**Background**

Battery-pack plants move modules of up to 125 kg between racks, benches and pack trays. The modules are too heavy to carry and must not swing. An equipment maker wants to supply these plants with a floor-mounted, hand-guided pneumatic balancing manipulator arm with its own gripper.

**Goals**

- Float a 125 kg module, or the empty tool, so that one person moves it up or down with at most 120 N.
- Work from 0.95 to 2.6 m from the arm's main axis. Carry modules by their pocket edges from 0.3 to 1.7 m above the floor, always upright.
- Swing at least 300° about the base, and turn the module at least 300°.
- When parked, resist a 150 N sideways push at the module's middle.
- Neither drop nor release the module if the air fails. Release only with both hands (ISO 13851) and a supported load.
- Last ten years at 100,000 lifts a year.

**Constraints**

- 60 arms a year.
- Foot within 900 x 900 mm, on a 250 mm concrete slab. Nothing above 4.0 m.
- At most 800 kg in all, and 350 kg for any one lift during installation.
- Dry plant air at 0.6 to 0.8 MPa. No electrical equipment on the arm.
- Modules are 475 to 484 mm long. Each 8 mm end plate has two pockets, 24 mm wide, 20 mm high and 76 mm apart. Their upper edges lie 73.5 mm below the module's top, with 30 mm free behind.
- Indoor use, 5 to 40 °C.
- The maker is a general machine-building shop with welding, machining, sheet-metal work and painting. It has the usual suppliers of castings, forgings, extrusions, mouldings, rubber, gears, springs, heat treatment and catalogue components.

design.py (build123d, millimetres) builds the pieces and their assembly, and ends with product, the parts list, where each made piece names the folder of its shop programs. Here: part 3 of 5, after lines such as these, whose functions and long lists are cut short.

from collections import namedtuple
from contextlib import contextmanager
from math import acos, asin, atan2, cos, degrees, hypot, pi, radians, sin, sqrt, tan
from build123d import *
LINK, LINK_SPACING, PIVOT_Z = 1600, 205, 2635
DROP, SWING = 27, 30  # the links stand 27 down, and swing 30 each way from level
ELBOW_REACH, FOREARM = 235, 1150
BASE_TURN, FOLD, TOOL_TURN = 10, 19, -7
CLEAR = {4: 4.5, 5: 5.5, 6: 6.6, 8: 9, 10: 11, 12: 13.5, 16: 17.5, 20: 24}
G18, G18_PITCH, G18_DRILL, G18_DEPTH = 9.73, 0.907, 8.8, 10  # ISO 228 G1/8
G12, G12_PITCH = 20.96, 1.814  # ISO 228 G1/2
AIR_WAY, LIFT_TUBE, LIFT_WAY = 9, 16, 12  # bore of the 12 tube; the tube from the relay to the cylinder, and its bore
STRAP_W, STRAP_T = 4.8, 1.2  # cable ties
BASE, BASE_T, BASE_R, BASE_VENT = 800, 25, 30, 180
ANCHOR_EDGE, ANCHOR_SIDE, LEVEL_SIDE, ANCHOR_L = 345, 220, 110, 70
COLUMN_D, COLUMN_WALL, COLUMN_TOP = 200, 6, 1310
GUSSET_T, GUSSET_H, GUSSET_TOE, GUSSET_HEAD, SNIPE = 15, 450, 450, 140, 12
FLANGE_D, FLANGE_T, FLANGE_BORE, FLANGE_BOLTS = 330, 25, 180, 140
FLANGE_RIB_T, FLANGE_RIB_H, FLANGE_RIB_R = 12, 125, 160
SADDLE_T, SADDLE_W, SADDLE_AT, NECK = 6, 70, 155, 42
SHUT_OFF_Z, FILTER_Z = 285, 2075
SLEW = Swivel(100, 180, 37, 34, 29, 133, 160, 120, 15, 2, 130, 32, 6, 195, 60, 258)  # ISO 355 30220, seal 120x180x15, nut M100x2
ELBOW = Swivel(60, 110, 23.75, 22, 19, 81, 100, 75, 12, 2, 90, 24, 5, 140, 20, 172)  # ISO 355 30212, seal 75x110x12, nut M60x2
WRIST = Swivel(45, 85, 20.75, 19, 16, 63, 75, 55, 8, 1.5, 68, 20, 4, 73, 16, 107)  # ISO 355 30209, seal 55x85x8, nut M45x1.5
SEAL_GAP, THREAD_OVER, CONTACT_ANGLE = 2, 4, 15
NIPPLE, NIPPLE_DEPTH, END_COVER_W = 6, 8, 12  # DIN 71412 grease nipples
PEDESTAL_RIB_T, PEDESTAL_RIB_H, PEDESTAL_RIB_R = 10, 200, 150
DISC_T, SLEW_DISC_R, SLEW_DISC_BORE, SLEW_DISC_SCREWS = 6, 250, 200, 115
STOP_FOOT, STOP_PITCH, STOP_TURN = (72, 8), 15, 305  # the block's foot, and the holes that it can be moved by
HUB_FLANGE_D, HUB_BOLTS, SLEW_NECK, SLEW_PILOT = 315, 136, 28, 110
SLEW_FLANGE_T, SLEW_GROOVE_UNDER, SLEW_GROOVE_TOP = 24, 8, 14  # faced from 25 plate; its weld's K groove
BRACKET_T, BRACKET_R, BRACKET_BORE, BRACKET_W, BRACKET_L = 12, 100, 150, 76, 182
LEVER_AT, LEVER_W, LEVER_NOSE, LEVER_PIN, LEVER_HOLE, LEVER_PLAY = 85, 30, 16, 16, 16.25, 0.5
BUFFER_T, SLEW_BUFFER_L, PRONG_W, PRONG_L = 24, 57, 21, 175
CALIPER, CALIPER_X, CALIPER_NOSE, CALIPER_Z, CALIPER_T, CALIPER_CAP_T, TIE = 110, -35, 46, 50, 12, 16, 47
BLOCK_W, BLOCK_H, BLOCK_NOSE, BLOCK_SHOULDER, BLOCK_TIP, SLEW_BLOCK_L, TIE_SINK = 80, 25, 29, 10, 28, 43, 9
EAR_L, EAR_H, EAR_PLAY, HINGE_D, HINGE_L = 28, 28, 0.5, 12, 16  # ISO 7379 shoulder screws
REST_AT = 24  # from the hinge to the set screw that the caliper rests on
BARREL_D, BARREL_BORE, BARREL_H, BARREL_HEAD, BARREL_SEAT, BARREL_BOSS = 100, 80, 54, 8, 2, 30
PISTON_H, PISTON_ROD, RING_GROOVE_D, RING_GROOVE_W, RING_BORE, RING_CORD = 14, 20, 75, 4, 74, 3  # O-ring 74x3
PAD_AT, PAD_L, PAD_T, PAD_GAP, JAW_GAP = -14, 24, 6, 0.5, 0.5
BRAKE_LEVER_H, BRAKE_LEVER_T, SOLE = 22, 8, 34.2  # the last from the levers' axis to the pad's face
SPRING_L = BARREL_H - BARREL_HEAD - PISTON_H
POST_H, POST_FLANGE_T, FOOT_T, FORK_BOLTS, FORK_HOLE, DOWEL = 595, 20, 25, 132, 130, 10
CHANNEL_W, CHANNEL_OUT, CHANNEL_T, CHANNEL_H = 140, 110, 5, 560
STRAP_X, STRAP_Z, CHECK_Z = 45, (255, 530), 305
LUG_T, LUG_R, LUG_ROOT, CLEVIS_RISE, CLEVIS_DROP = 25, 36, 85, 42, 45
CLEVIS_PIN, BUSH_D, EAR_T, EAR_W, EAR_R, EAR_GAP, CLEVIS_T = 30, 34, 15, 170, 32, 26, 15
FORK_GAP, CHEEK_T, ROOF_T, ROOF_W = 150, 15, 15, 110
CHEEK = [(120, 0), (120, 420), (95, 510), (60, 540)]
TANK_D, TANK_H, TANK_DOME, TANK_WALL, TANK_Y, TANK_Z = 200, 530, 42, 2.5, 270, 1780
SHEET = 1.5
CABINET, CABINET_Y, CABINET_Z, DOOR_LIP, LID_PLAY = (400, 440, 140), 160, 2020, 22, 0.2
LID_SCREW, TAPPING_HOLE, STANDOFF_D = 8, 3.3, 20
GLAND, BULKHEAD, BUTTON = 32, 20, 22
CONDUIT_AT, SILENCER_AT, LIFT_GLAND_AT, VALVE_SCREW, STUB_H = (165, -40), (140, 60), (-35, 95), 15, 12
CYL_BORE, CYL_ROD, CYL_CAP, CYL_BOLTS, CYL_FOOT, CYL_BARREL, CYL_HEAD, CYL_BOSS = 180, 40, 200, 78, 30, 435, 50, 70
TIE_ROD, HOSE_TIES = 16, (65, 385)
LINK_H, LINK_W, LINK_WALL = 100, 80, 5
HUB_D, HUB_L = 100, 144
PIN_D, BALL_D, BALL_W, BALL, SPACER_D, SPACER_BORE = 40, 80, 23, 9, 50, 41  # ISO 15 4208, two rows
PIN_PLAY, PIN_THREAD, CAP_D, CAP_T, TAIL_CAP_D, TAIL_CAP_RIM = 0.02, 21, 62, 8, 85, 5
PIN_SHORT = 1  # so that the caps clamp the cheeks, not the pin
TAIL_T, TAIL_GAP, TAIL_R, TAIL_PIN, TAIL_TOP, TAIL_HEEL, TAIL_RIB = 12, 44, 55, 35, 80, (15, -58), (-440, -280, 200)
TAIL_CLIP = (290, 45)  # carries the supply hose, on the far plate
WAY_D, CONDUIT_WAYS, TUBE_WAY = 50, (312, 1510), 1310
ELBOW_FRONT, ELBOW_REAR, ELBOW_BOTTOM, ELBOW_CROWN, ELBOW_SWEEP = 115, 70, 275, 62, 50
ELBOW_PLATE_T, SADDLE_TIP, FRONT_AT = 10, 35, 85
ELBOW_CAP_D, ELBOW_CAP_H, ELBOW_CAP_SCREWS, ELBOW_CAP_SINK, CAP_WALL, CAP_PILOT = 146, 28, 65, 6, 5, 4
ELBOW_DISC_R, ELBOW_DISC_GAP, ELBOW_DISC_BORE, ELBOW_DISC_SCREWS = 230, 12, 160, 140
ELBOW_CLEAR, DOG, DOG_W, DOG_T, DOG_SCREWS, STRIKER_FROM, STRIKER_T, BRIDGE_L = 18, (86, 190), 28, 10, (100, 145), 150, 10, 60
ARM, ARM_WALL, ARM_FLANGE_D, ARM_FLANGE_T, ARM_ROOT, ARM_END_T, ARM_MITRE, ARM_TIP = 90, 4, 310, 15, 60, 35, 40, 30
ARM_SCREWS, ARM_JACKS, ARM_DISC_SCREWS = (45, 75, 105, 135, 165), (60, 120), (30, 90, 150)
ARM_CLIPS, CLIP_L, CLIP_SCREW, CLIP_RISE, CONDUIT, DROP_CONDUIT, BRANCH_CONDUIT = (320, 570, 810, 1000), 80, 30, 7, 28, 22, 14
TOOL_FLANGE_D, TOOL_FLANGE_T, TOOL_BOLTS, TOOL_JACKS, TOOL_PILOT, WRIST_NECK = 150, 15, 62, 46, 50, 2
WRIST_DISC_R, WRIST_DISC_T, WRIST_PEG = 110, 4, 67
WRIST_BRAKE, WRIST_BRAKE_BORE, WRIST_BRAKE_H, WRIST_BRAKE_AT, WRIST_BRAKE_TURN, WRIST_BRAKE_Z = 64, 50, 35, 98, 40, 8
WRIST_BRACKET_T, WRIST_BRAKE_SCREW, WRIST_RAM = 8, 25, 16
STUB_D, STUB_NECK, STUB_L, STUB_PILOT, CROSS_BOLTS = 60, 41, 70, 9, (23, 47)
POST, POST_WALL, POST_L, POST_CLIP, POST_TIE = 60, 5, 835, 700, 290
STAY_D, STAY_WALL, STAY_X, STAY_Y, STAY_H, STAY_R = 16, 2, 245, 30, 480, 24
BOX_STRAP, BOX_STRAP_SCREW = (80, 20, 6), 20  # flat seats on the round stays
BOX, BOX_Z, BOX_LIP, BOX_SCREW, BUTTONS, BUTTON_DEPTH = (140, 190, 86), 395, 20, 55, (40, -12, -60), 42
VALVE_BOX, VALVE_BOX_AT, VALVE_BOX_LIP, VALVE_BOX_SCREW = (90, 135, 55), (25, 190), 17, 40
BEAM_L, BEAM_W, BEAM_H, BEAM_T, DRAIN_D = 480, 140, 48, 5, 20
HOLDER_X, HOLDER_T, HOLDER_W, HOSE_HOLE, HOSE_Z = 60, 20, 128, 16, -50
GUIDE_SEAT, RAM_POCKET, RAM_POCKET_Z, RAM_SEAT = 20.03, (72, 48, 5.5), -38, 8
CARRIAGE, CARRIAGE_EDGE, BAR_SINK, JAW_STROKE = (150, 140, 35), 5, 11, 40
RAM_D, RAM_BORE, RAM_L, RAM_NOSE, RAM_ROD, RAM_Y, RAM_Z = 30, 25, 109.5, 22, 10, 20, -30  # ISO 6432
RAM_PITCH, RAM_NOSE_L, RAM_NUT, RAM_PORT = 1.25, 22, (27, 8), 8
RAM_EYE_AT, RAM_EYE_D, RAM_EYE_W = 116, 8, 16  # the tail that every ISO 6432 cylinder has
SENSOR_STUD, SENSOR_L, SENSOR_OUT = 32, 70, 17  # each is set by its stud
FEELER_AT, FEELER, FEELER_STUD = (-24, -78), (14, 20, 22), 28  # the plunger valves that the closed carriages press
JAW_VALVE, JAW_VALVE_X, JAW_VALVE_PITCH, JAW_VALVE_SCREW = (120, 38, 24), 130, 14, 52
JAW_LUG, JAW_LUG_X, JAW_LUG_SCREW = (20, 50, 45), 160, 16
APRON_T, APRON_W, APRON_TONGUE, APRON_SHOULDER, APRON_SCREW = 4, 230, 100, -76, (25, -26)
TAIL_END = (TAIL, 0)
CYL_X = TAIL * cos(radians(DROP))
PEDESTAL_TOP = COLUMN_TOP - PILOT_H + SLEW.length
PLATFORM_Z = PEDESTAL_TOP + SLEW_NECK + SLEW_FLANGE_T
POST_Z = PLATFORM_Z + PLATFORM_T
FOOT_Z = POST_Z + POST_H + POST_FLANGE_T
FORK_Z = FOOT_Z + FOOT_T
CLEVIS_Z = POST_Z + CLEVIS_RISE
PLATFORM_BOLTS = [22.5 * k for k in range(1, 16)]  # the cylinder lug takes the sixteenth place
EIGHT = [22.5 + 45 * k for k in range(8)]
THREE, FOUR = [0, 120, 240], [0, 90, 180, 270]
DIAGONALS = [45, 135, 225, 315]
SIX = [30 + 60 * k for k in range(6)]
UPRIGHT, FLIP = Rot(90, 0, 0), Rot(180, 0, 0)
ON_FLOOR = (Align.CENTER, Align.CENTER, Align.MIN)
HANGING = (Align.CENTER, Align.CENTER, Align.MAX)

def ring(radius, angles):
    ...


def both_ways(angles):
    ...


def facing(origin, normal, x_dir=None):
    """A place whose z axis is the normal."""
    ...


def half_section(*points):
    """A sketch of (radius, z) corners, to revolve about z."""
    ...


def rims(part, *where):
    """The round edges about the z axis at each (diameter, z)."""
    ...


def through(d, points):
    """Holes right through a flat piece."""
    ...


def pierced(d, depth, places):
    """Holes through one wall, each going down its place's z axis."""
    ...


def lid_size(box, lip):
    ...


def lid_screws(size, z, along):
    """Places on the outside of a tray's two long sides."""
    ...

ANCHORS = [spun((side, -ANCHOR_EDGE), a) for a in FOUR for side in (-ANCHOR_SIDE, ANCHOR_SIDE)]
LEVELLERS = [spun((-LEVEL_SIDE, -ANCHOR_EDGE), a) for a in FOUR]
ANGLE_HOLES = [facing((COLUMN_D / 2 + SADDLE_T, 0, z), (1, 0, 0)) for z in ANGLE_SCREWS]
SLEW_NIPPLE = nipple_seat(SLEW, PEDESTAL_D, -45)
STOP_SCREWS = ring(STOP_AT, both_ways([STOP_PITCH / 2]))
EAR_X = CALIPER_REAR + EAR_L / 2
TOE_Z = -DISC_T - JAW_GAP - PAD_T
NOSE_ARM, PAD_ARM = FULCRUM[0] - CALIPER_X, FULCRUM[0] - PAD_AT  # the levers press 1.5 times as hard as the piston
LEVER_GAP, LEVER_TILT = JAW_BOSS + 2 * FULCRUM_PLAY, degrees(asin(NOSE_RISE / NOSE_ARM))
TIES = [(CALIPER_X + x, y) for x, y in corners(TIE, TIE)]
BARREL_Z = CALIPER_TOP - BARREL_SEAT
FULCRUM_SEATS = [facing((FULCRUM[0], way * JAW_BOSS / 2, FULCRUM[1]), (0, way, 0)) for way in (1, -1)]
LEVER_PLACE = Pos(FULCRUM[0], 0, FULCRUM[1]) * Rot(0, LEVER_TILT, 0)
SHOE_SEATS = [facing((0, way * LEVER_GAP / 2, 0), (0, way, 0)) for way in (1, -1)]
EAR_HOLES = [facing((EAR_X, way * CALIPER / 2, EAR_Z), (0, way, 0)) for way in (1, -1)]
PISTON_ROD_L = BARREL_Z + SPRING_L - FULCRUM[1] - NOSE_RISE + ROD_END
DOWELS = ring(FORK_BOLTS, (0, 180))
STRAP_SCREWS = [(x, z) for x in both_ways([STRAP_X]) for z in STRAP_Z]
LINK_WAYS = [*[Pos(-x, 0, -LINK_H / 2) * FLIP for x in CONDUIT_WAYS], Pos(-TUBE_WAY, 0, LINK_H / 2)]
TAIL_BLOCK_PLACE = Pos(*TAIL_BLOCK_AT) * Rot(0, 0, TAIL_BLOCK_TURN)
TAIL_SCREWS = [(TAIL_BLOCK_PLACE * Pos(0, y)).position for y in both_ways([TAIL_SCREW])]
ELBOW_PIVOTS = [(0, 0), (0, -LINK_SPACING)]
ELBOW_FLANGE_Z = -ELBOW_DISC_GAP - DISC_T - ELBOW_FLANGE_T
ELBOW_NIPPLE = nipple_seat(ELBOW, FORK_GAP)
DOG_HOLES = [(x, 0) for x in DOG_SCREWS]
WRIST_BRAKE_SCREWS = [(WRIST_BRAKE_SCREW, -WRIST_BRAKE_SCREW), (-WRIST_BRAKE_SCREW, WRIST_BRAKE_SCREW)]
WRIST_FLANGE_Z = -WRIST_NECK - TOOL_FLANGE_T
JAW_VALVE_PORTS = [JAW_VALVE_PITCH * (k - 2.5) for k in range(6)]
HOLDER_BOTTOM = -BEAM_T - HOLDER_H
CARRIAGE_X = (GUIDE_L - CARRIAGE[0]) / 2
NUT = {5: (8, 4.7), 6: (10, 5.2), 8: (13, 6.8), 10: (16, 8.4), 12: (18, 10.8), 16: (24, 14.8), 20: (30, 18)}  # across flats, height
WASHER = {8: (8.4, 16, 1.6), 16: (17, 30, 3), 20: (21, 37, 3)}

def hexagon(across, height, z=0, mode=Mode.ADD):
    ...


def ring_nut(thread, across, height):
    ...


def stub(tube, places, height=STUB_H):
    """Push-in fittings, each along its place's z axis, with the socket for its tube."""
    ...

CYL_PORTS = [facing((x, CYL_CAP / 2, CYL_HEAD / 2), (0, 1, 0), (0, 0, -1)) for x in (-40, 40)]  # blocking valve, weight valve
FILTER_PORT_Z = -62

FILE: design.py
def make_filter_regulator():
    """Hangs by its neck; z = 0 is the shoulder under the bracket."""
    with BuildPart() as part:
        revolve(half_section((0, 20), (NECK / 2, 20), (NECK / 2, 0), (28, 0), (34, -14), (34, -42), (0, -42)), Axis.Z)
        with BuildSketch(Plane.XY.offset(FILTER_PORT_Z - 20)):
            RectangleRounded(72, 72, 10)
        extrude(amount=40)
        revolve(half_section((0, -82), (34, -82), (34, -125), (28, -130), (28, -172), (18, -190), (7, -192), (7, -204), (0, -204)), Axis.Z)
        with Locations(*[Rot(0, 0, a) * Pos(26, 0, -135) for a in SIX]):  # windows in the bowl's guard
            Box(10, 12, 60, align=(Align.MIN, Align.CENTER, Align.CENTER), mode=Mode.SUBTRACT)
        with Locations(facing((36, 0, FILTER_PORT_Z), (1, 0, 0))):  # gauge
            Cylinder(19, 16, align=ON_FLOOR)
        with Locations(Pos(0, 0, FILTER_PORT_Z) * UPRIGHT):
            Cylinder(13, 104)
        with Locations((0, -58, FILTER_PORT_Z)):  # outlet elbow
            Box(22, 22, 26)
        stub(12, [facing((0, 52, FILTER_PORT_Z), (0, 1, 0)), Pos(0, -58, FILTER_PORT_Z - 13) * FLIP])
    return part.part


def knob(d, height):
    with BuildPart() as part:
        Cylinder(d / 2, height, align=ON_FLOOR)
        fillet(rims(part, (d, height)), 4)
        with PolarLocations(d / 2 + 1, 12):
            Cylinder(2.5, height, align=ON_FLOOR, mode=Mode.SUBTRACT)
    return part.part


def make_filter_knob():
    return knob(NECK - 2, 34)


SHUT_OFF_PORT_Z, SHUT_OFF_OUT, PLUG_D, PLUG_END = -20, -52, 20, -32


def make_shut_off_knob():
    """With its plug; z = 0 is the valve's shoulder."""
    with BuildPart() as part:
        with Locations((0, 0, 20)):
            add(knob(NECK - 1, 38))
            Cylinder(PLUG_D / 2, 20 - PLUG_END, align=HANGING)
        pierced(AIR_WAY, PLUG_D, [facing((0, PLUG_D / 2, SHUT_OFF_PORT_Z), (0, 1, 0))])
    return part.part


SHUT_OFF_OUTLET = Pos(0, SHUT_OFF_OUT, SHUT_OFF_PORT_Z + 11)


def make_shut_off_valve():
    """G1/2 coupling plug for the shop's air on one side, a push-in elbow on the other."""
    with BuildPart() as part:
        revolve(half_section((0, 20), (NECK / 2, 20), (NECK / 2, 0), (0, 0)), Axis.Z)
        with BuildSketch():
            RectangleRounded(50, 50, 6)
        extrude(amount=-38)
        revolve(half_section((0, -38), (16, -38), (10, -48), (5, -48), (5, -60), (0, -60)), Axis.Z)
        with Locations(facing((0, 25, SHUT_OFF_PORT_Z), (0, 1, 0))):
            Cylinder(13, 14, align=ON_FLOOR)
            Cylinder(7, 42, align=ON_FLOOR)
        with Locations((0, -25, SHUT_OFF_PORT_Z)):
            Box(22, 38, 22, align=(Align.CENTER, Align.MAX, Align.CENTER))
        stub(12, [SHUT_OFF_OUTLET])
        pierced(PLUG_D + 0.04, 20 - PLUG_END, [(0, 0, 20)])
        pierced(AIR_WAY, 67 - SHUT_OFF_OUT + 5, [facing((0, 67, SHUT_OFF_PORT_Z), (0, 1, 0))])
        pierced(AIR_WAY - 0.5, 13, [SHUT_OFF_OUTLET * Pos(0, 0, 2)])
    return part.part


def make_panel_nut():
    return ring_nut(NECK, 50, 8)


CHECK_SENSE = facing((VALVE_SCREW, 15, 12), (0, 1, 0))  # on the inlet's side


def make_check_valve():
    with BuildPart() as part:
        Box(50, 30, 25, align=ON_FLOOR)
        through(CLEAR[5], [(x, 0) for x in both_ways([VALVE_SCREW])])
        stub(12, [facing((way * 25, 0, 15), (way, 0, 0)) for way in (1, -1)])
        stub(6, [CHECK_SENSE])
    return part.part


# valve bodies: size, and ports on the front, each name: (x, y, tube)
SIGNAL, FEED, SHORT_STUB = 3, 4, 6
Valve = namedtuple("Valve", "size ports stub", defaults=[STUB_H])

REGULATOR = Valve((50, 60, 50), {"left": (-14, -18, 6), "right": (14, -18, 6)})
SELECTOR = Valve((90, 30, 28), {"empty": (30, 0, 6), "loaded": (-30, 0, 6), "out": (-10, 0, 6), "pilot": (10, 0, SIGNAL)})
RUN_VALVE = Valve((110, 30, 28), {"pilot": (-40, 0, SIGNAL), "in": (0, 0, 6), "stopped": (-20, 0, 8), "running": (20, 0, 6)})
MEMORY_VALVE = Valve((120, 30, 28), {"grip": (50, 0, SIGNAL), "close": (20, 0, FEED), "in": (0, 0, 6), "open": (-20, 0, FEED),
                                     "release": (-50, 0, SIGNAL)})
SUPPLY_VALVE = Valve((50, 36, 36), {"in": (-14, -8, SIGNAL), "out": (14, -8, SIGNAL), "sense": (0, 8, 6)})
RELAY = Valve((70, 70, 55), {"in": (-20, -15, 12), "out": (-20, 15, LIFT_TUBE), "exhaust": (20, -15, 12), "pilot": (20, 15, 6)})
THROTTLE = Valve((60, 30, 30), {"in": (18, 0, 12), "out": (-18, 0, 12)})
TWO_HAND_VALVE = Valve((48, 44, 22), {"supply": (15, 8, FEED), "left": (5, 8, SIGNAL), "right": (-5, 8, SIGNAL), "out": (-15, 8, SIGNAL)}, SHORT_STUB)
MANIFOLD = Valve((190, 30, 30), {"supply": (80, 0, 12), "tank": (-80, 0, 12), "relay": (-56, 0, 12), "loaded": (-34, 0, 6),
                                 "empty": (-14, 0, 6), "jaws": (6, 0, 6), "run": (26, 0, 6), "tool": (46, 0, SIGNAL)})
BRAKE_MANIFOLD = Valve((80, 24, 24), {"in": (-30, 0, 8), "slew": (-10, 0, 8), "elbow": (10, 0, 8), "swivel": (30, 0, 8)})
BOX_MANIFOLD = Valve((62, 20, 14), {"in": (-12, 0, FEED), "on": (12, 0, FEED), "grip": (0, 0, SIGNAL),
                                    "front": (24, 0, SIGNAL), "back": (-24, 0, SIGNAL)}, SHORT_STUB)


def three_ports(*tubes):
    """A logic element, whose ends are its inputs, or a tee."""
    return Valve((44, 16, 14), {name: (x, 0, tube) for name, x, tube in zip(("left", "middle", "right"), (-14, 0, 14), tubes)}, SHORT_STUB)


ELEMENT, TWO_PRESSURE_VALVE = three_ports(SIGNAL, SIGNAL, SIGNAL), three_ports(6, SIGNAL, SIGNAL)
JAW_TEE, RUN_TEE = three_ports(FEED, SIGNAL, FEED), three_ports(6, FEED, 6)


def valve_body(valve):
    with BuildSketch() as sketch:
        RectangleRounded(*valve.size[:2], 3)
    extrude(sketch.sketch, amount=valve.size[2])
    pierced(5, 12, [Pos(x, 0) * FLIP for x in both_ways([VALVE_SCREW])])
    for x, y, tube in valve.ports.values():
        stub(tube, [Pos(x, y, valve.size[2])], valve.stub)


def plain_valve(valve):
    with BuildPart() as part:
        valve_body(valve)
    return part.part


def make_precision_regulator():
    with BuildPart() as part:
        valve_body(REGULATOR)
        with Locations(facing((0, 30, 25), (0, 1, 0))):  # bonnet and knob
            Cylinder(22, 26, align=ON_FLOOR)
            Cylinder(15, 52, align=ON_FLOOR)
        with Locations((0, 10, 50)):  # gauge
            Cylinder(18, 16, align=ON_FLOOR)
    return part.part


def make_pilot_valve():
    return plain_valve(SELECTOR)


def make_run_valve():
    return plain_valve(RUN_VALVE)


def make_memory_valve():
    return plain_valve(MEMORY_VALVE)


def make_supply_valve():
    with BuildPart() as part:
        valve_body(SUPPLY_VALVE)
        with Locations(facing((0, 18, 18), (0, 1, 0))):  # spring case and setting screw
            Cylinder(14, 16, align=ON_FLOOR)
            Cylinder(5, 24, align=ON_FLOOR)
    return part.part


def make_shuttle_valve():
    return plain_valve(ELEMENT)


def make_two_pressure_valve():
    return plain_valve(TWO_PRESSURE_VALVE)


def make_unload_valve():
    return plain_valve(ELEMENT)


def make_signal_tee():
    return plain_valve(ELEMENT)


def make_jaw_tee():
    return plain_valve(JAW_TEE)


def make_run_tee():
    return plain_valve(RUN_TEE)


def make_two_hand_valve():
    return plain_valve(TWO_HAND_VALVE)


def make_air_relay():
    with BuildPart() as part:
        valve_body(RELAY)
        with Locations(facing((0, 35, 28), (0, 1, 0))):  # diaphragm case
            Cylinder(26, 18, align=ON_FLOOR)
    return part.part


def make_descent_throttle():
    with BuildPart() as part:
        valve_body(THROTTLE)
        with Locations((0, 0, THROTTLE.size[2])):  # needle and lock nut
            Cylinder(7, 6, align=ON_FLOOR)
            Cylinder(4, 18, align=ON_FLOOR)
    return part.part


PORT_VALVE, PORT_VALVE_L, FUSE_L = 40, 56, 50
BLOCKING_IN, FUSE_MOUTH = facing((PORT_VALVE / 2, 0, 32), (1, 0, 0)), Pos(0, 0, FUSE_L)
SIGNAL_IN, SIGNAL_OUT = (Pos(0, y, PORT_VALVE_L) for y in both_ways([9]))


def port_valve():
    """A valve that screws into one of the cylinder's ports, with the fittings for its signal on top."""
    Cylinder(G12 / 2, 12, align=HANGING)
    hexagon(27, 10)
    with Locations((0, 0, 10)):
        Box(PORT_VALVE, PORT_VALVE, PORT_VALVE_L - 10, align=ON_FLOOR)
    stub(6, [SIGNAL_IN, SIGNAL_OUT])


def make_blocking_valve():
    with BuildPart() as part:
        port_valve()  # its pilot has a twin fitting, which feeds the weight valve
        with Locations(facing((0, PORT_VALVE / 2, 32), (0, 1, 0))):  # the bleed's screw
            Cylinder(5, 8, align=ON_FLOOR)
        pierced(LIFT_WAY + 2, 52, [(0, 0, 40)])
        pierced(G12, 11, [BLOCKING_IN])
        pierced(LIFT_WAY, PORT_VALVE / 2, [BLOCKING_IN])
    return part.part


def make_flow_fuse():
    with BuildPart() as part:
        Cylinder(G12 / 2, 10, align=HANGING)
        hexagon(27, FUSE_L)
        stub(LIFT_TUBE, [FUSE_MOUTH])
        Hole(LIFT_WAY / 2)
    return part.part


def make_weight_valve():
    with BuildPart() as part:
        port_valve()
        with Locations(BLOCKING_IN):  # spring case and setting screw
            Cylinder(14, 24, align=ON_FLOOR)
            Cylinder(5, 34, align=ON_FLOOR)
    return part.part


def make_idle_silencer():
    with BuildPart() as part:
        Cylinder(G12 / 2, 10, align=HANGING)
        hexagon(27, FUSE_L)
        with Locations(FUSE_MOUTH):  # silencer
            Cylinder(12, 25, align=ON_FLOOR)
        Hole(LIFT_WAY / 2)
    return part.part


def make_manifold():
    return plain_valve(MANIFOLD)


def make_brake_manifold():
    return plain_valve(BRAKE_MANIFOLD)


def make_box_manifold():
    return plain_valve(BOX_MANIFOLD)


NECK_L, BULKHEAD_H, GLAND_H, GLAND_BEND = 12, 16, 26, 36


def panel_fitting(thread, d, height, bore):
    with BuildPart() as part:
        Cylinder(thread / 2, NECK_L, align=HANGING)
        hexagon(thread + 4, 4)
        Cylinder(d / 2, height, align=ON_FLOOR)
        if bore:
            Hole(bore / 2)
    return part.part


def make_bulkhead_union():
    return panel_fitting(BULKHEAD, 19, BULKHEAD_H, 12.5)


def make_conduit_gland():
    return panel_fitting(GLAND, 32, GLAND_H, DROP_CONDUIT + 0.5)


def make_branch_gland():
    return panel_fitting(BULKHEAD, 22, BULKHEAD_H, BRANCH_CONDUIT + 0.5)


def make_small_plug():
    return panel_fitting(BULKHEAD, 19, 4, 0)


def make_silencer():
    with BuildPart() as part:
        add(panel_fitting(BULKHEAD, 16, 24, 0))
        with Locations((0, 0, 20)):
            Cylinder(16, 8, align=ON_FLOOR)
        pierced(12.5, 10, [Pos(0, 0, -NECK_L) * FLIP])
    return part.part


def make_grommet():
    """z = 0 is the outside of the link's wall."""
    r, lip = WAY_D / 2, 3
    with BuildPart() as part:
        revolve(half_section((r - lip, 2), (r + lip, 2), (r + lip, 0), (r, 0), (r, -LINK_WALL), (r + 1.5, -LINK_WALL),
                             (r - 0.5, -LINK_WALL - 2), (r - lip, -LINK_WALL - 2)), Axis.Z)
    return part.part


def make_conduit_elbow():
    with BuildPart() as part:
        add(panel_fitting(GLAND, 36, GLAND_BEND, 0))
        with Locations((0, 0, GLAND_BEND)):
            Sphere(17.5)
        with Locations(facing((0, 0, GLAND_BEND), (0, 1, 0))):
            Cylinder(17, 34, align=ON_FLOOR)
            Cylinder(CONDUIT / 2 + 0.3, 34, align=ON_FLOOR, mode=Mode.SUBTRACT)
        pierced(26, GLAND_BEND + NECK_L, [(0, 0, GLAND_BEND)])
    return part.part


def make_small_gland_nut():
    return ring_nut(BULKHEAD, 24, 5)


def make_large_gland_nut():
    return ring_nut(GLAND, 38, 6)


FITTING_MOUTH = facing((8, 0, 13), (1, 0, 0))


def make_brake_fitting():
    with BuildPart() as part:
        Cylinder(G18 / 2, 7, align=HANGING)
        hexagon(14, 4)
        Box(16, 16, 21, align=ON_FLOOR)
        stub(8, [FITTING_MOUTH])
        pierced(6, 24, [(0, 0, 17)])
        pierced(5.5, 10, [FITTING_MOUTH * Pos(0, 0, 2)])
    return part.part


def conduit_clip(d):
    with BuildPart() as part:
        with BuildSketch():
            RectangleRounded(CLIP_L, d + 12, 3)
        extrude(amount=4)
        Box(26, d + 8, CLIP_RISE + 0.8 * d, align=ON_FLOOR)
        pierced(d + 0.4, CLIP_L, [facing((CLIP_L / 2, 0, CLIP_RISE + d / 2), (1, 0, 0))])
        through(CLEAR[4], [(x, 0) for x in both_ways([CLIP_SCREW])])
    return part.part


def make_arm_clip():
    return conduit_clip(CONDUIT)


def make_post_clip():
    return conduit_clip(DROP_CONDUIT)


def make_hose_clip():
    return conduit_clip(12)


def cable_tie(half, corner, hose):
    """Drawn tight round a bar, whose square section has that half width and corner radius, and round a hose on its -x side."""
    at_hose, at_corner = -half - hose / 2, half - corner
    lean = atan2(at_corner, -at_corner - at_hose) + asin((corner - hose / 2) / hypot(at_corner, at_hose + at_corner))
    with BuildPart() as part:
        for out, mode in ((STRAP_T, Mode.ADD), (0, Mode.SUBTRACT)):
            side = [(x - (r + out) * sin(lean), y + (r + out) * cos(lean)) for x, y, r in ((at_hose, 0, hose / 2), (-at_corner, at_corner, corner))]
            with BuildSketch():
                if at_corner:
                    RectangleRounded(2 * (half + out), 2 * (half + out), corner + out)
                else:
                    Circle(half + out)
                with Locations((at_hose, 0)):
                    Circle(hose / 2 + out)
                Polygon(*[(x, -y) for x, y in side], *side[::-1], align=None)
            extrude(amount=STRAP_W / 2, both=True, mode=mode)
        with Locations((at_hose - hose / 2, 0)):  # head
            Box(STRAP_W, STRAP_W + 3, STRAP_W + 3, align=(Align.MAX, Align.CENTER, Align.CENTER))
    return part.part


def make_post_tie():
    return cable_tie(POST / 2, 2 * POST_WALL, DROP_CONDUIT)


def make_hose_tie():
    return cable_tie(TIE_ROD / 2, TIE_ROD / 2, 12)


def make_swivel_brake():
    with BuildPart() as part:
        with BuildSketch():
            RectangleRounded(WRIST_BRAKE, WRIST_BRAKE, 4)
        extrude(amount=WRIST_BRAKE_H)
        pierced(WRIST_RAM + 0.1, 8, [FLIP])
        pierced(WRIST_BRAKE_BORE, 11, [(0, 0, 19)])
        pierced(5, 12, [(*p, WRIST_BRAKE_H) for p in WRIST_BRAKE_SCREWS])
        stub(8, [Pos(0, 0, WRIST_BRAKE_H)], 20)
    return part.part


def make_swivel_brake_ram():
    """Piston, rod and lined pad."""
    pad, r = WRIST_FLANGE_Z + PAD_GAP - WRIST_BRAKE_Z, (WRIST_BRAKE_BORE - 0.1) / 2
    with BuildPart() as part:
        revolve(half_section((0, pad), (11, pad), (11, pad + 7), (WRIST_RAM / 2, pad + 7), (WRIST_RAM / 2, 11),
                             (r, 11), (r, 19), (0, 19)), Axis.Z)
    return part.part


BUTTON_NECK, BUTTON_BODY, BUTTON_PORT = 9, 30, 7
BUTTON_PORTS = [Pos(x, 0, -BUTTON_BODY) * FLIP for x in both_ways([BUTTON_PORT])]  # in above, out below


def button_body():
    """z = 0 is the panel's inner face."""
    Box(30, 30, BUTTON_BODY, align=HANGING)
    stub(SIGNAL, BUTTON_PORTS, SHORT_STUB)


def make_button_valve():
    with BuildPart() as part:
        button_body()
        Cylinder(BUTTON / 2, BUTTON_NECK, align=ON_FLOOR)
        Cylinder(8, BUTTON_NECK + 6, align=ON_FLOOR)
    return part.part


KEY_PORTS = [Pos(x, 0, -BUTTON_BODY) * FLIP for x in both_ways([9])]


def make_key_valve():
    """z = 0 is the panel's inner face."""
    with BuildPart() as part:
        Box(36, 36, BUTTON_BODY, align=HANGING)
        Cylinder(BUTTON / 2, BUTTON_NECK, align=ON_FLOOR)
        Cylinder(8, BUTTON_NECK + 6, align=ON_FLOOR)
        with Locations((0, 0, BUTTON_NECK + 6)):  # keyway
            Box(2, 9, 12, align=HANGING, mode=Mode.SUBTRACT)
        stub(8, KEY_PORTS)
    return part.part


def make_air_indicator():
    with BuildPart() as part:
        Cylinder(14, BUTTON_BODY, align=HANGING)
        Cylinder(BUTTON / 2, BUTTON_NECK - 2, align=ON_FLOOR)
        Cylinder(6, BUTTON_NECK, align=ON_FLOOR)
        stub(SIGNAL, BUTTON_PORTS, SHORT_STUB)
    return part.part


def bezel(height):
    with BuildPart() as part:
        Cone(15, 13.5, height, align=ON_FLOOR)
        Hole(BUTTON / 2)
    return part.part


def make_button_bezel():
    return bezel(10)


def make_indicator_ring():
    return bezel(4)


STOP_STEM, STOP_COLLAR, STOP_TRAVEL = 10, 16, 4


def make_stop_operator():
    with BuildPart() as part:
        Cylinder(15, STOP_COLLAR, align=ON_FLOOR)
        Cylinder(BUTTON / 2, NECK_L, align=HANGING)
        Hole((STOP_STEM + 0.1) / 2)
    return part.part


def make_stop_mushroom():
    under = STOP_COLLAR + STOP_TRAVEL
    with BuildPart() as part:
        revolve(half_section((0, -NECK_L), (STOP_STEM / 2, -NECK_L), (STOP_STEM / 2, under), (20, under), (20, under + 14), (0, under + 14)), Axis.Z)
        fillet(rims(part, (40, under + 14)), 6)
    return part.part


def make_stop_valve():
    with BuildPart() as part:
        button_body()
        pierced(BUTTON, NECK_L - SHEET + 0.5, [Pos()])
        pierced(STOP_STEM + 0.1, NECK_L - SHEET + STOP_TRAVEL, [Pos()])
    return part.part


RAM_ELBOWS = [facing((0, -RAM_D / 2 + 1, z), (0, -1, 0)) for z in (-RAM_PORT, RAM_PORT - RAM_L)]
RAM_PORTS = [facing((0, -RAM_D / 2 - 9, z + 5 * way), (0, 0, way)) for z, way in ((-RAM_PORT, -1), (RAM_PORT - RAM_L, 1))]
RAM_PISTON, RAM_NECK = 35, 17


def make_jaw_cylinder():
    """z = 0 is the shoulder behind the nose. The swivel elbows in its two ports face each other."""
    with BuildPart() as part:
        with Locations((0, 0, -RAM_L)):
            Cylinder(RAM_NOSE / 2, RAM_NOSE_L, align=HANGING)
            Box(RAM_EYE_W, RAM_NOSE, RAM_NOSE_L, align=HANGING, mode=Mode.INTERSECT)
        pierced(RAM_EYE_D, RAM_NOSE, [facing((RAM_NOSE / 2, 0, -RAM_EYE_AT), (1, 0, 0))])
        Cylinder(RAM_D / 2, RAM_L, align=HANGING)
        Cylinder(RAM_NOSE / 2, RAM_NOSE_L, align=ON_FLOOR)
        with Locations(*RAM_ELBOWS):
            Cylinder(6.5, 16, align=ON_FLOOR)
        stub(FEED, RAM_PORTS)
        pierced(RAM_BORE, JAW_STROKE + RAM_PISTON, [(0, 0, -RAM_NECK)])
        pierced(RAM_ROD + 0.08, RAM_NOSE_L + RAM_NECK, [(0, 0, RAM_NOSE_L)])
    return part.part


RAM_SHOULDER = HOLDER_X - HOLDER_T / 2 + RAM_SEAT
RAM_TIP = JAW_LUG_X + JAW_LUG[0] / 2 - 2 - RAM_SHOULDER


def make_jaw_ram():
    with BuildPart() as part:
        with Locations((0, 0, -RAM_NECK)):
            Cylinder((RAM_BORE - 0.1) / 2, RAM_PISTON, align=HANGING)
            Cylinder(RAM_ROD / 2, RAM_TIP + RAM_NECK, align=ON_FLOOR)
    return part.part


def make_jaw_valve():
    """Its six fittings go through the channel's flank: two inlets, and a twin fitting in each outlet for the two cylinders."""
    length, height, depth = JAW_VALVE
    with BuildPart() as part:
        with BuildSketch():
            RectangleRounded(length, height, 3)
        extrude(amount=depth)
        through(CLEAR[5], [(x, 0) for x in both_ways([JAW_VALVE_SCREW])])
        stub(FEED, [Pos(x, 0) * FLIP for x in JAW_VALVE_PORTS], BEAM_T + SHORT_STUB)
        pierced(12, 5, [facing((-length / 2, 0, depth / 2), (-1, 0, 0))])  # the check valves' plug
        with Locations((10, 0, depth)):  # the hand release's lever
            Cylinder(7, 8, align=ON_FLOOR)
        with Locations(Pos(10, 0, depth + 4) * Rot(0, 0, 30)):
            Box(35, 6, 4, align=(Align.MIN, Align.CENTER, Align.MIN))
    return part.part


FEELER_PORTS = [facing((0, -FEELER[1] / 2, FEELER[2] / 2 + z), (0, -1, 0)) for z in both_ways([5.5])]


def make_jaw_sensor():
    """z = 0 is the rod holder's face; the plunger is drawn as the closed carriage leaves it."""
    with BuildPart() as part:
        Cylinder(8 / 2, FEELER_STUD, align=HANGING)
        Box(*FEELER, align=ON_FLOOR)
        Cylinder(3, CARRIAGE_X - CARRIAGE[0] / 2 - JAW_STROKE - HOLDER_X - HOLDER_T / 2, align=ON_FLOOR)
        stub(SIGNAL, FEELER_PORTS, SHORT_STUB)
    return part.part


SENSOR_PORTS = [facing((10, y, 24), (1, 0, 0)) for y in both_ways([6])]


def make_part_sensor():  # a plunger valve that the load's top presses
    with BuildPart() as part:
        Cylinder(6, SENSOR_STUD, align=HANGING)
        Box(20, 26, 46, align=ON_FLOOR)
        Cylinder(5, SENSOR_L, align=ON_FLOOR)
        stub(SIGNAL, SENSOR_PORTS, SHORT_STUB)
    return part.part


# ================================================================ where each copy stands, on which body, and how it gets there
PLACES, BODIES, JOINS, SPRINGS, MUSHROOMS, GROUPS, BENCH = {}, {"column": []}, [], [], {}, [], [[]]


def rounded(vector):
    return [round(v, 4) + 0 for v in vector]


def point(place, *xyz):
    return rounded((place * Pos(*xyz)).position)


def heading(place, *xyz):
    return rounded((place * Pos(*xyz)).position - place.position)


def put(name, on, *places, way=(0, 0, 1), travel=60, then=None, **joined):
    """Puts copies of a piece on a body. Each comes from its own `way`, and `then` is the move from there into the open;
    `joined` names what they are welded, pressed or glued to."""
    known, steps, copies = PLACES.setdefault(name, []), {}, []
    for place in places:
        known.append(place)
        copies.append(f"{name}-{len(known)}")
        steps.setdefault((tuple(heading(place, *way)), then and tuple(heading(place, *then))), []).append(copies[-1])
    BODIES.setdefault(on, []).extend(copies)
    for (side, out), names in steps.items():
        BENCH[-1].append({"put": names, "path": [rounded(Vector(side) * travel), list(out)]}
                         if out else {"put": names, "from": list(side), "travel": travel})
    JOINS.extend([copy, other, kind] for kind, others in joined.items() for copy in copies for other in others)
    return copies


def tied(name, on, round_what, *places):
    """Cable ties are closed where they stand."""
    for place in places:
        ties = put(name, on, place, tie=round_what)
        BENCH[-1][-1] = {"put": ties, "in_place": "tied"}


def screws(size, length, on, *places, kind="Screw", then=None):
    return put(f"{kind} M{size}x{length}", on, *places, travel=length + 2, then=then)


def button_screws(size, length, on, *places):
    return screws(size, length, on, *places, kind="Button screw")


def at(frame, points, z=0, turn=Pos()):
    return [frame * Pos(*tuple(p)[:2], z) * turn for p in points]


def around(frame, radius, angles, z=0, turn=Pos()):
    """Places on a circle, each with its x axis pointing outward."""
    return [frame * Rot(0, 0, a) * Pos(radius, 0, z) * turn for a in angles]


def jacks(size, length, on, places, plate, then=None):
    """Jacking screws with lock nuts; their tips stand on the places, under a plate of that thickness."""
    put(f"Nut M{size}", on, *[place * Pos(0, 0, plate) for place in places], travel=NUT[size][1], then=then)
    screws(size, length, on, *[place * Pos(0, 0, length) for place in places], then=then)


@contextmanager
def aside(name, way, travel):
    """What is put inside is built on the bench first, and then goes in as one."""
    BENCH.append([])
    yield
    GROUPS.append({"group": name, "steps": BENCH.pop()})
    BENCH[-1].append({"put": [f"@{name}"], "from": list(way), "travel": travel})


@contextmanager
def one_unit():
    """The parts of a bought unit go in together."""
    BENCH.append([])
    yield
    steps = BENCH.pop()
    BENCH[-1].append({**steps[0], "put": [copy for step in steps for copy in step["put"]]})


def taper_bearing(name, s, frame, fixed, turning, sleeve, far):
    """The bearing next to the seal, or the far one under the locknut."""
    seat = frame * Pos(0, 0, s.seal_w + SEAL_GAP + far * s.span) * (FLIP if far else Pos())
    with one_unit():
        put(f"{name} cup", fixed, seat, way=(0, 0, -1), travel=s.length - s.span + s.width, press=sleeve)
        put(f"{name} cone", turning, seat, way=(0, 0, -1))


def open_swivel(name, s, frame, fixed, turning, sleeve):
    taper_bearing(name, s, frame, fixed, turning, sleeve, False)
    put(f"{name} seal", fixed, frame, way=(0, 0, -1), travel=s.seal_w + 10, press=sleeve)


def close_swivel(name, s, frame, fixed, turning, sleeve, nipple):
    taper_bearing(name, s, frame, fixed, turning, sleeve, True)
    put(f"{name} locknut", turning, frame * Pos(0, 0, s.seal_w + SEAL_GAP + s.span), travel=s.nut_w + 20)
    put("Grease nipple", fixed, frame * nipple, travel=NIPPLE_DEPTH)


def hub_bearings(hub, place, link, holder):
    """Two sealed ball bearings and the spacer between their inner rings, which stand with the pin.
    A shim pack is stuck on each inner ring, and goes into the fork with the link."""
    for end in (place, place * Pos(0, 0, HUB_L) * FLIP):
        with one_unit():
            put("Ball bearing outer", link, end, way=(0, 0, -1), travel=BALL_W + 5, press=[hub])
            inner_ring = put("Ball bearing inner", holder, end, way=(0, 0, -1))
        put("Shim pack", holder, end * FLIP, travel=10, glue=inner_ring)
        if end is place:
            put("Hub spacer", holder, place * Pos(0, 0, BALL_W), travel=HUB_L)


def pinned(name, cap, on, centre, length, short=0):
    """A pin along y, with a cap and one screw at each end."""
    put(name, on, centre * Pos(0, (length - short) / 2, 0) * UPRIGHT, travel=length + 5)
    ends = [centre * Rot(0, 0, a) * Pos(0, -length / 2, 0) * UPRIGHT for a in (0, 180)]
    put(cap, on, *ends, travel=10)
    screws(12, 25, on, *[end * Pos(0, 0, CAP_T) for end in ends])


def link_pivot(on, centre):
    pinned("Link pin", "Pin cap", on, centre, FORK_GAP + 2 * CHEEK_T, PIN_SHORT)


def brake_rest(frame, on):
    screws(6, BLOCK_H, on, frame * Pos(EAR_X + REST_AT, 0, CALIPER_Z - BLOCK_H) * FLIP, kind="Set screw")


def caliper(name, frame, holder, fitting_turn):
    """The caliper floats on the hinge at its ears, and its weight lays it on a set screw. The piston pushes the levers' noses down, and
    they press the upper pad on the disc. That lifts the caliper until the lower pad bears with the same force and both lie flat.
    A spring draws the piston and the levers back."""
    on, moving, levers, axis = f"{name} caliper", f"{name} piston", f"{name} levers", frame * Pos(CALIPER_X, 0, BARREL_Z)
    fulcrum = frame * LEVER_PLACE
    with aside(f"{name} caliper", heading(frame, 1, 0, 0), 120):
        body = put("Brake body", on, frame)
        put("Brake pad", on, frame * Pos(PAD_AT, 0, TOE_Z), travel=5, then=(0, 80, 0), glue=body)
        spring = put("Brake spring", on, axis, travel=SPRING_L)
        with aside(f"{name} piston", (0, 0, 1), PISTON_ROD_L + 10):
            piston = put("Brake piston", moving, axis * Pos(0, 0, SPRING_L))
            put("Piston ring", moving, axis * Pos(0, 0, SPRING_L + PISTON_H / 2), travel=PISTON_H, press=piston)
        put("Brake barrel", on, axis)
        put("Brake cap", on, axis * Pos(0, 0, BARREL_H), travel=CALIPER_CAP_T + 5)
        screws(6, 70, on, *at(frame, TIES, BARREL_Z + BARREL_H + CALIPER_CAP_T - TIE_SINK))
        fitting = axis * Pos(0, 0, BARREL_H + CALIPER_CAP_T) * Rot(0, 0, fitting_turn)
        put("Brake fitting", on, fitting, travel=10)
        shoe_place = fulcrum * Pos(-PAD_ARM, 0)
        with aside(f"{name} shoe", heading(frame, 0, -1, 0), 90):
            shoe = put("Brake shoe", levers, shoe_place)
            put("Brake pad", levers, shoe_place * Pos(0, 0, -SOLE), way=(0, 0, -1), travel=20, glue=shoe)
            put("Brake lever", levers, fulcrum * Pos(0, -LEVER_GAP / 2) * UPRIGHT, travel=20)
            button_screws(8, 25, levers, shoe_place * SHOE_SEATS[1] * Pos(0, 0, BRAKE_LEVER_T))
        put("Fulcrum screw", on, frame * FULCRUM_SEATS[1], travel=25)
        put("Nose pin", levers, fulcrum * Pos(-NOSE_ARM, 0) * UPRIGHT, way=(0, 0, -1), travel=90)
        put("Brake lever", levers, fulcrum * Pos(0, LEVER_GAP / 2 + BRAKE_LEVER_T) * UPRIGHT, way=(0, 0, -1), travel=40)
        button_screws(8, 25, levers, shoe_place * SHOE_SEATS[0] * Pos(0, 0, BRAKE_LEVER_T))
        put("Fulcrum screw", on, frame * FULCRUM_SEATS[0], travel=25)
    put("Hinge screw", holder, *[frame * hole * Pos(0, 0, (BLOCK_W - CALIPER) / 2) for hole in EAR_HOLES], travel=2 * HINGE_L + 2)
    SPRINGS.append({"copy": spring[0], "from": [on, point(axis, 0, 0, 0)], "to": [moving, point(axis, 0, 0, SPRING_L)]})
    return fitting * FITTING_MOUTH


def panel_mount(name, on, place, nut, then=None):
    put(name, on, place, travel=NECK_L + 4)
    put(nut, on, place * Pos(0, 0, -SHEET) * FLIP, travel=NECK_L, then=then)


def mushroom(name, on, place):
    with one_unit():
        put("Stop operator", on, place, travel=NECK_L + 4)
        put("Stop mushroom", name, place)
    MUSHROOMS[name] = on, place


def control(name, bezel, on, frame, place, depth):
    """It goes into a tray from the open side and out through the wall, where its bezel holds it."""
    put(name, on, frame * place * Pos(0, 0, -SHEET), way=(0, 0, -1), travel=18, then=heading(place.inverse(), 0, 0, depth))
    if bezel:
        put(bezel, on, frame * place, travel=18)


def close_tray(name, on, frame, box, lip, along):
    cover = frame * Pos(0, 0, box[2] + 2 * SHEET) * FLIP
    put(name, on, cover, way=(0, 0, -1), travel=lip + 5)
    put("Tapping screw", on, *[cover * p for p in lid_screws(lid_size(box, lip), 2 * SHEET + LID_SCREW, along)], travel=12)


OUTWARD = (150, 0, 0)
FLOOR = Rot(0, 0, BASE_TURN)
A1 = FLOOR * Pos(0, 0, PEDESTAL_TOP) * FLIP
UPPER, LOWER = (Pos(0, 0, z) * Rot(0, -DROP, 0) for z in (PIVOT_Z, PIVOT_Z - LINK_SPACING))
ELBOW_PIN = Pos((UPPER * Pos(-LINK, 0, 0)).position)
TAIL_EYE = Pos((UPPER * Pos(TAIL_END[0], 0, TAIL_END[1])).position)
CLEVIS = Pos(CYL_X, 0, CLEVIS_Z)
CASE = CLEVIS * Pos(0, 0, CLEVIS_DROP + CLEVIS_T)
CYL_TOP = CASE * Pos(0, 0, CYL_FOOT + CYL_BARREL)
A3 = ELBOW_PIN * Pos(-ELBOW_REACH, 0, -ELBOW_BOTTOM)
FORE = A3 * Rot(0, 0, FOLD)
ARM_TOP = ELBOW_FLANGE_Z - ARM_FLANGE_T
ARM_AXIS = FORE * Pos(0, 0, ARM_TOP - ARM / 2)
A4 = FORE * Pos(FOREARM, 0, ARM_TOP - WRIST.length)
TOOL = A4 * Rot(0, 0, TOOL_TURN)
STUB_Z = WRIST_FLANGE_Z - WRIST_DISC_T - TOOL_FLANGE_T - STUB_NECK
GRIP = TOOL * Pos(0, 0, STUB_Z - POST_L)
SIDES = [GRIP, GRIP * Rot(0, 0, 180)]
SLEW_BRAKE = Rot(0, 0, 180) * Pos(SLEW_DISC_R, 0, PEDESTAL_TOP + DISC_T)
ELBOW_BRAKE = A3 * Rot(0, 0, 180) * Pos(ELBOW_DISC_R, 0, -ELBOW_DISC_GAP)
SWIVEL_BRAKE = A4 * Rot(0, 0, WRIST_BRAKE_TURN) * Pos(WRIST_BRAKE_AT, 0, WRIST_BRAKE_Z)
SHUT_OFF, FILTER = (Rot(0, 0, 180) * Pos(SADDLE_AT, 0, z) for z in (SHUT_OFF_Z, FILTER_Z))
TANK = Pos(0, -TANK_Y, TANK_Z)
WALL = facing((0, CABINET_Y, CABINET_Z), (0, 1, 0), (-1, 0, 0))
CHECK = facing((0, -CHANNEL_OUT, POST_Z + CHECK_Z), (0, -1, 0), (1, 0, 0))
SEAT_X = STAY_D / 2 + BOX_STRAP[2] - STAY_X
BOXES = [side * facing((SEAT_X, 0, BOX_Z), (1, 0, 0), (0, 1, 0)) for side in SIDES]
LOW_BOX = GRIP * facing((SEAT_X, *VALVE_BOX_AT), (1, 0, 0), (0, 1, 0))
BLOCKING, WEIGHT = (CYL_TOP * port for port in CYL_PORTS)
FUSE = BLOCKING * BLOCKING_IN
HOSE_TIE_PLACES = [CASE * Pos(CYL_BOLTS, -CYL_BOLTS, CYL_FOOT + z) * Rot(0, 0, 90) for z in HOSE_TIES]
HOSE_CLIP = UPPER * facing((TAIL_CLIP[0], TAIL_GAP / 2 + TAIL_T, TAIL_CLIP[1]), (0, 1, 0), (1, 0, 0))
CLIP_SCREWS = [(x, 0) for x in both_ways([CLIP_SCREW])]
HOLDERS = [side * facing((HOLDER_X - HOLDER_T / 2, 0, 0), (1, 0, 0), (0, 1, 0)) for side in SIDES]
RAMS = [holder * Pos(RAM_Y, RAM_Z, RAM_SEAT) for holder in HOLDERS]
FEELERS = [holder * Pos(*FEELER_AT, HOLDER_T) for holder in HOLDERS]
JAW_VALVE_AT = GRIP * facing((JAW_VALVE_X, -BEAM_W / 2, APRON_SCREW[1]), (0, -1, 0), (1, 0, 0))
SENSOR_SEATS = [holder * facing((0, HOLDER_BOTTOM, HOLDER_T / 2), (0, -1, 0), (0, 0, -1)) for holder in HOLDERS]
SENSORS = [seat * Pos(0, 0, SENSOR_OUT) for seat in SENSOR_SEATS]
VALVES = {"empty": ("Precision regulator", REGULATOR), "loaded": ("Precision regulator", REGULATOR), "selector": ("Pilot valve", SELECTOR),
          "relay": ("Air relay", RELAY), "descent": ("Descent throttle", THROTTLE), "manifold": ("Manifold", MANIFOLD),
          "run": ("Run valve", RUN_VALVE), "supply": ("Supply valve", SUPPLY_VALVE), "running": ("Run tee", RUN_TEE),
          "brakes": ("Brake manifold", BRAKE_MANIFOLD), "jaws": ("Memory valve", MEMORY_VALVE), "set down": ("Signal tee", ELEMENT),
          "unload": ("Unload valve", ELEMENT), "release": ("Two pressure valve", TWO_PRESSURE_VALVE)}
BOX_VALVES = [{"manifold": ("Box manifold", BOX_MANIFOLD), "either hand": ("Shuttle valve", ELEMENT), "third": third}
              for third in (("Shuttle valve", ELEMENT), ("Jaw tee", JAW_TEE))]


def radial(frame, angles, t, down=False):
    """Ribs that stand on the frame's z = 0, or hang from it."""
    return [frame * Rot(0, 0, a) * (Pos(0, -t / 2, 0) * Rot(-90, 0, 0) if down else Pos(0, t / 2, 0) * UPRIGHT) for a in angles]


# Welds are MIG throughout. Cap screws are class 12.9, rods and bolts 8.8; all go in with medium-strength thread locker.
# ---------------------------------------------------------------- column
base = put("Base plate", "column", FLOOR)
column = put("Column tube", "column", Pos(0, 0, BASE_T), weld=base)
column_flange = put("Column flange", "column", FLOOR * Pos(0, 0, COLUMN_TOP - FLANGE_T), weld=column)

put("Gusset", "column", *radial(FLOOR * Pos(0, 0, BASE_T), DIAGONALS, GUSSET_T), way=(1, 0, 0), weld=base + column)
put("Flange rib", "column", *radial(FLOOR * Pos(0, 0, COLUMN_TOP - FLANGE_T), DIAGONALS, FLANGE_RIB_T, True),
    way=(1, 0, 0), weld=column_flange + column)
angle = SHUT_OFF * Pos(-SADDLE_AT, 0)
put("Valve angle", "column", angle, way=(1, 0, 0))
button_screws(6, 12, "column", *[angle * hole for hole in ANGLE_HOLES])
# chemical anchors: each goes on 170 into the concrete
anchors = put("Anchor stud", "column", *at(FLOOR, ANCHORS, ANCHOR_L), travel=ANCHOR_L + 2)
put("Washer M20", "column", *at(FLOOR, ANCHORS, BASE_T))
put("Nut M20", "column", *at(FLOOR, ANCHORS, BASE_T + WASHER[20][2]))
jacks(16, 60, "column", at(FLOOR, LEVELLERS), BASE_T)
with one_unit():
    put("Shut off valve", "column", SHUT_OFF, way=(0, 0, -1), travel=70)
    put("Shut off knob", "shut-off knob", SHUT_OFF, way=(0, 0, -1))
put("Panel nut", "column", SHUT_OFF * Pos(0, 0, SADDLE_T))

# ---------------------------------------------------------------- slew unit
with aside("slew unit", (0, 0, 1), 60):
    foot = FLOOR * Pos(0, 0, COLUMN_TOP)
    pedestal_flange = put("Pedestal flange", "column", foot)
    sleeve = put("Pedestal sleeve", "column", A1, way=(0, 0, -1), weld=pedestal_flange)
    put("Pedestal rib", "column", *radial(foot * Pos(0, 0, FLANGE_T), FOUR, PEDESTAL_RIB_T), way=(1, 0, 0), weld=pedestal_flange + sleeve)
    open_swivel("Slew", SLEW, A1, "column", "head", sleeve)
    disc = FLOOR * Pos(0, 0, PEDESTAL_TOP)
    put("Slew disc", "column", disc)
    button_screws(6, 16, "column", *at(disc, ring(SLEW_DISC_SCREWS, EIGHT), DISC_T))
    stop = disc * Rot(0, 0, STOP_TURN)
    put("Stop block", "column", stop * Pos(0, 0, DISC_T))
    put("Washer M8", "column", *at(stop, STOP_SCREWS, 0, FLIP), travel=5)
    screws(8, 16, "column", *at(stop, STOP_SCREWS, -WASHER[8][2], FLIP))
    with aside("slew spindle", (0, 0, 1), 300):
        spindle = put("Slew spindle", "head", A1)
        under = Pos(0, 0, PLATFORM_Z - SLEW_FLANGE_T)
        slew_flange = put("Slew flange", "head", under, weld=spindle)
        bracket = put("Brake bracket", "head", under * Rot(0, 0, 180) * Pos(0, 0, -BRACKET_T), way=(0, 0, -1), travel=290, weld=slew_flange)
        put("Slew brake block", "head", SLEW_BRAKE * Pos(EAR_X, 0, CALIPER_Z - EAR_H), weld=bracket)
        brake_rest(SLEW_BRAKE, "head")
        lever = under * Rot(0, 0, 90) * Pos(0, 0, -BRACKET_T)
        put("Slew buffer", "head", *at(lever, [(PRONG_L, y) for y in both_ways([(LEVER_W + BUFFER_T) / 2])]), way=(1, 0, 0), glue=bracket)
        put("Stop lever", "head", lever, way=(1, 0, 0), travel=120)
        put("Lever screw", "head", under * Pos(0, LEVER_AT) * FLIP, travel=35)
    close_swivel("Slew", SLEW, A1, "column", "head", sleeve, SLEW_NIPPLE)
    put("End cover", "column", A1 * Pos(0, 0, SLEW.length) * FLIP, way=(0, 0, -1), travel=END_COVER_W + 5, press=sleeve)
jacks(16, 60, "column", around(foot, FLANGE_BOLTS, DIAGONALS), FLANGE_T, then=OUTWARD)
put("Washer M16", "column", *around(foot, FLANGE_BOLTS, EIGHT, FLANGE_T), travel=5, then=OUTWARD)
screws(16, 70, "column", *around(foot, FLANGE_BOLTS, EIGHT, FLANGE_T + WASHER[16][2]), then=OUTWARD)
put("Nut M16", "column", *around(foot, FLANGE_BOLTS, EIGHT, -FLANGE_T, FLIP), travel=25, then=OUTWARD)

# ---------------------------------------------------------------- head post and fork
with aside("head post", (0, 0, 1), 40):
    platform = put("Platform", "head", Pos(0, 0, PLATFORM_Z))
    post = put("Head post", "head", Pos(0, 0, POST_Z), weld=platform)
    post_flange = put("Post flange", "head", Pos(0, 0, POST_Z + POST_H), weld=post)
    lug_place = Pos(0, LUG_T / 2, POST_Z) * UPRIGHT
    lug = put("Cylinder lug", "head", lug_place, way=(0, 1, 0), weld=platform + post)
    channels = [Rot(0, 0, a) * facing((0, -CHANNEL_OUT, POST_Z), (0, 1, 0), (-1, 0, 0)) for a in (0, 180)]
    for k, channel in enumerate(channels, 1):
        with aside(f"post channel {k}", heading(channel, 0, 0, -1), 60):
            back = put("Post channel", "head", channel, weld=platform + post)
            put("Weld nut", "head", *at(channel, STRAP_SCREWS, CHANNEL_T), weld=back)
    put("Valve bracket", "head", FILTER * Pos(-SADDLE_AT, 0), way=(1, 0, 0), weld=post)
    put("Clevis bush", "head", lug_place * Pos(CYL_X, CLEVIS_RISE), travel=LUG_T + 5, press=lug)
    put("Dowel", "head", *at(Pos(), DOWELS, FOOT_Z - POST_FLANGE_T), press=post_flange)
screws(16, 40, "head", *around(Pos(), HUB_BOLTS, PLATFORM_BOLTS, POST_Z), then=OUTWARD)
CHEEKS = [Rot(0, 0, a) * Pos(0, -FORK_GAP / 2, FORK_Z) * UPRIGHT for a in (0, 180)]
with aside("fork", (0, 0, 1), 40):
    fork_foot = put("Fork foot", "head", Pos(0, 0, FOOT_Z))
    cheeks = put("Fork cheek", "head", *CHEEKS, way=(0, 1, 0), weld=fork_foot)
    put("Fork roof", "head", Pos(0, 0, FORK_Z + CHEEK[-1][1] - ROOF_T), weld=cheeks)
screws(16, 40, "head", *around(Pos(), FORK_BOLTS, EIGHT, FOOT_Z - POST_FLANGE_T, FLIP), then=OUTWARD)

# ---------------------------------------------------------------- links
for body, name, frame in (("lower link", "Lower link", LOWER), ("upper link", "Upper link", UPPER)):
    with aside(body, heading(frame, -1, 0, 0), 700):
        tube = put(name, body, frame)
        hub_places = [end * Pos(0, HUB_L / 2, 0) * UPRIGHT for end in (frame, frame * Pos(-LINK, 0, 0) * Rot(0, 0, 180))]
        hubs = put("Link hub", body, *hub_places, way=(1, 0, 0), weld=tube)
        if frame is UPPER:
            tails = [frame * Pos(0, y, 0) * UPRIGHT for y in (TAIL_GAP / 2 + TAIL_T, -TAIL_GAP / 2)]
            put("Tail plate", body, *tails, way=(1, 0, 0), travel=520, weld=tube + hubs[:1])
            put("Tail block", body, tails[0] * Pos(0, 0, TAIL_T) * TAIL_BLOCK_PLACE, way=(0, 1, 0), travel=140)
            screws(10, 30, body, *at(tails[0], TAIL_SCREWS, 0, FLIP), *at(tails[1], TAIL_SCREWS, TAIL_T))
            put("Hose clip", body, HOSE_CLIP)
            button_screws(4, 8, body, *at(HOSE_CLIP, CLIP_SCREWS, 4))
        else:
            put("Grommet", body, *[frame * way for way in LINK_WAYS], travel=12, snap=tube)
        for hub, place, holder in zip(hubs, hub_places, ("head", "elbow")):
            hub_bearings(hub, place, body, holder)
    link_pivot("head", Pos(frame.position))

# ---------------------------------------------------------------- elbow
with aside("elbow", (-1, 0, 0), 200):
    sleeve = put("Elbow sleeve", "elbow", A3)
    saddles = [put("Elbow saddle", "elbow", A3 * Rot(0, 0, a) * Pos(0, 0, z), way=(1, 0, 0), weld=sleeve)[0]
               for a in (180, 0) for z in (0, ELBOW.length - ELBOW_PLATE_T)]
    front = put("Elbow front", "elbow", A3 * facing((-FRONT_AT, 0, ELBOW.length / 2), (-1, 0, 0), (0, 1, 0)), weld=saddles[:2])
    cheeks = put("Elbow cheek", "elbow", ELBOW_PIN * Pos(0, FORK_GAP / 2 + CHEEK_T, 0) * UPRIGHT, way=(0, 0, -1), weld=saddles + front)
    cheeks += put("Elbow cheek", "elbow", ELBOW_PIN * Pos(0, -FORK_GAP / 2, 0) * UPRIGHT, weld=saddles + front)
    put("Elbow brake block", "elbow", ELBOW_BRAKE * Pos(EAR_X, 0, CALIPER_Z - EAR_H), way=(1, 0, 0), weld=front + saddles[:1])
    brake_rest(ELBOW_BRAKE, "elbow")
    bridge = put("Elbow bridge", "elbow", A3 * Pos(STRIKER_FROM + BRIDGE_L / 4, 0), way=(0, 0, -1), weld=cheeks)
    striker = put("Elbow striker", "elbow", A3 * Pos(0, 0, -STRIKER_T), way=(0, 0, -1), weld=bridge)
    buffers = put("Elbow buffer", "elbow", *[A3 * Rot(0, 0, way * ELBOW_CLEAR) * Pos(DOG[1], -way * (DOG_W + BUFFER_T) / 2, -STRIKER_T)
                                             for way in (1, -1)], way=(0, 0, -1), glue=striker + bridge)
    open_swivel("Elbow", ELBOW, A3, "elbow", "forearm", sleeve)
    with aside("elbow spindle", (0, 0, -1), 210):
        spindle = put("Elbow spindle", "forearm", FORE)
        put("Elbow flange", "forearm", FORE * Pos(0, 0, ELBOW_FLANGE_Z), travel=240, weld=spindle)
        put("Elbow disc", "forearm", FORE * Pos(0, 0, -ELBOW_DISC_GAP - DISC_T), travel=220)
        button_screws(8, 20, "forearm", *at(FORE, ring(ELBOW_DISC_SCREWS, both_ways(ARM_DISC_SCREWS)), -ELBOW_DISC_GAP))
        put("Elbow dog", "forearm", FORE * Pos(0, 0, -ELBOW_DISC_GAP))
        screws(10, 30, "forearm", *at(FORE, DOG_HOLES, DOG_T - ELBOW_DISC_GAP), kind="Countersunk screw")
    close_swivel("Elbow", ELBOW, A3, "elbow", "forearm", sleeve, ELBOW_NIPPLE)
    put("Elbow cap", "elbow", A3 * Pos(0, 0, ELBOW.length), travel=30)
    screws(6, 30, "elbow", *at(A3, ring(ELBOW_CAP_SCREWS, DIAGONALS), ELBOW.length + ELBOW_CAP_H - ELBOW_CAP_SINK))
for x, z in ELBOW_PIVOTS:
    link_pivot("elbow", ELBOW_PIN * Pos(x, 0, z))
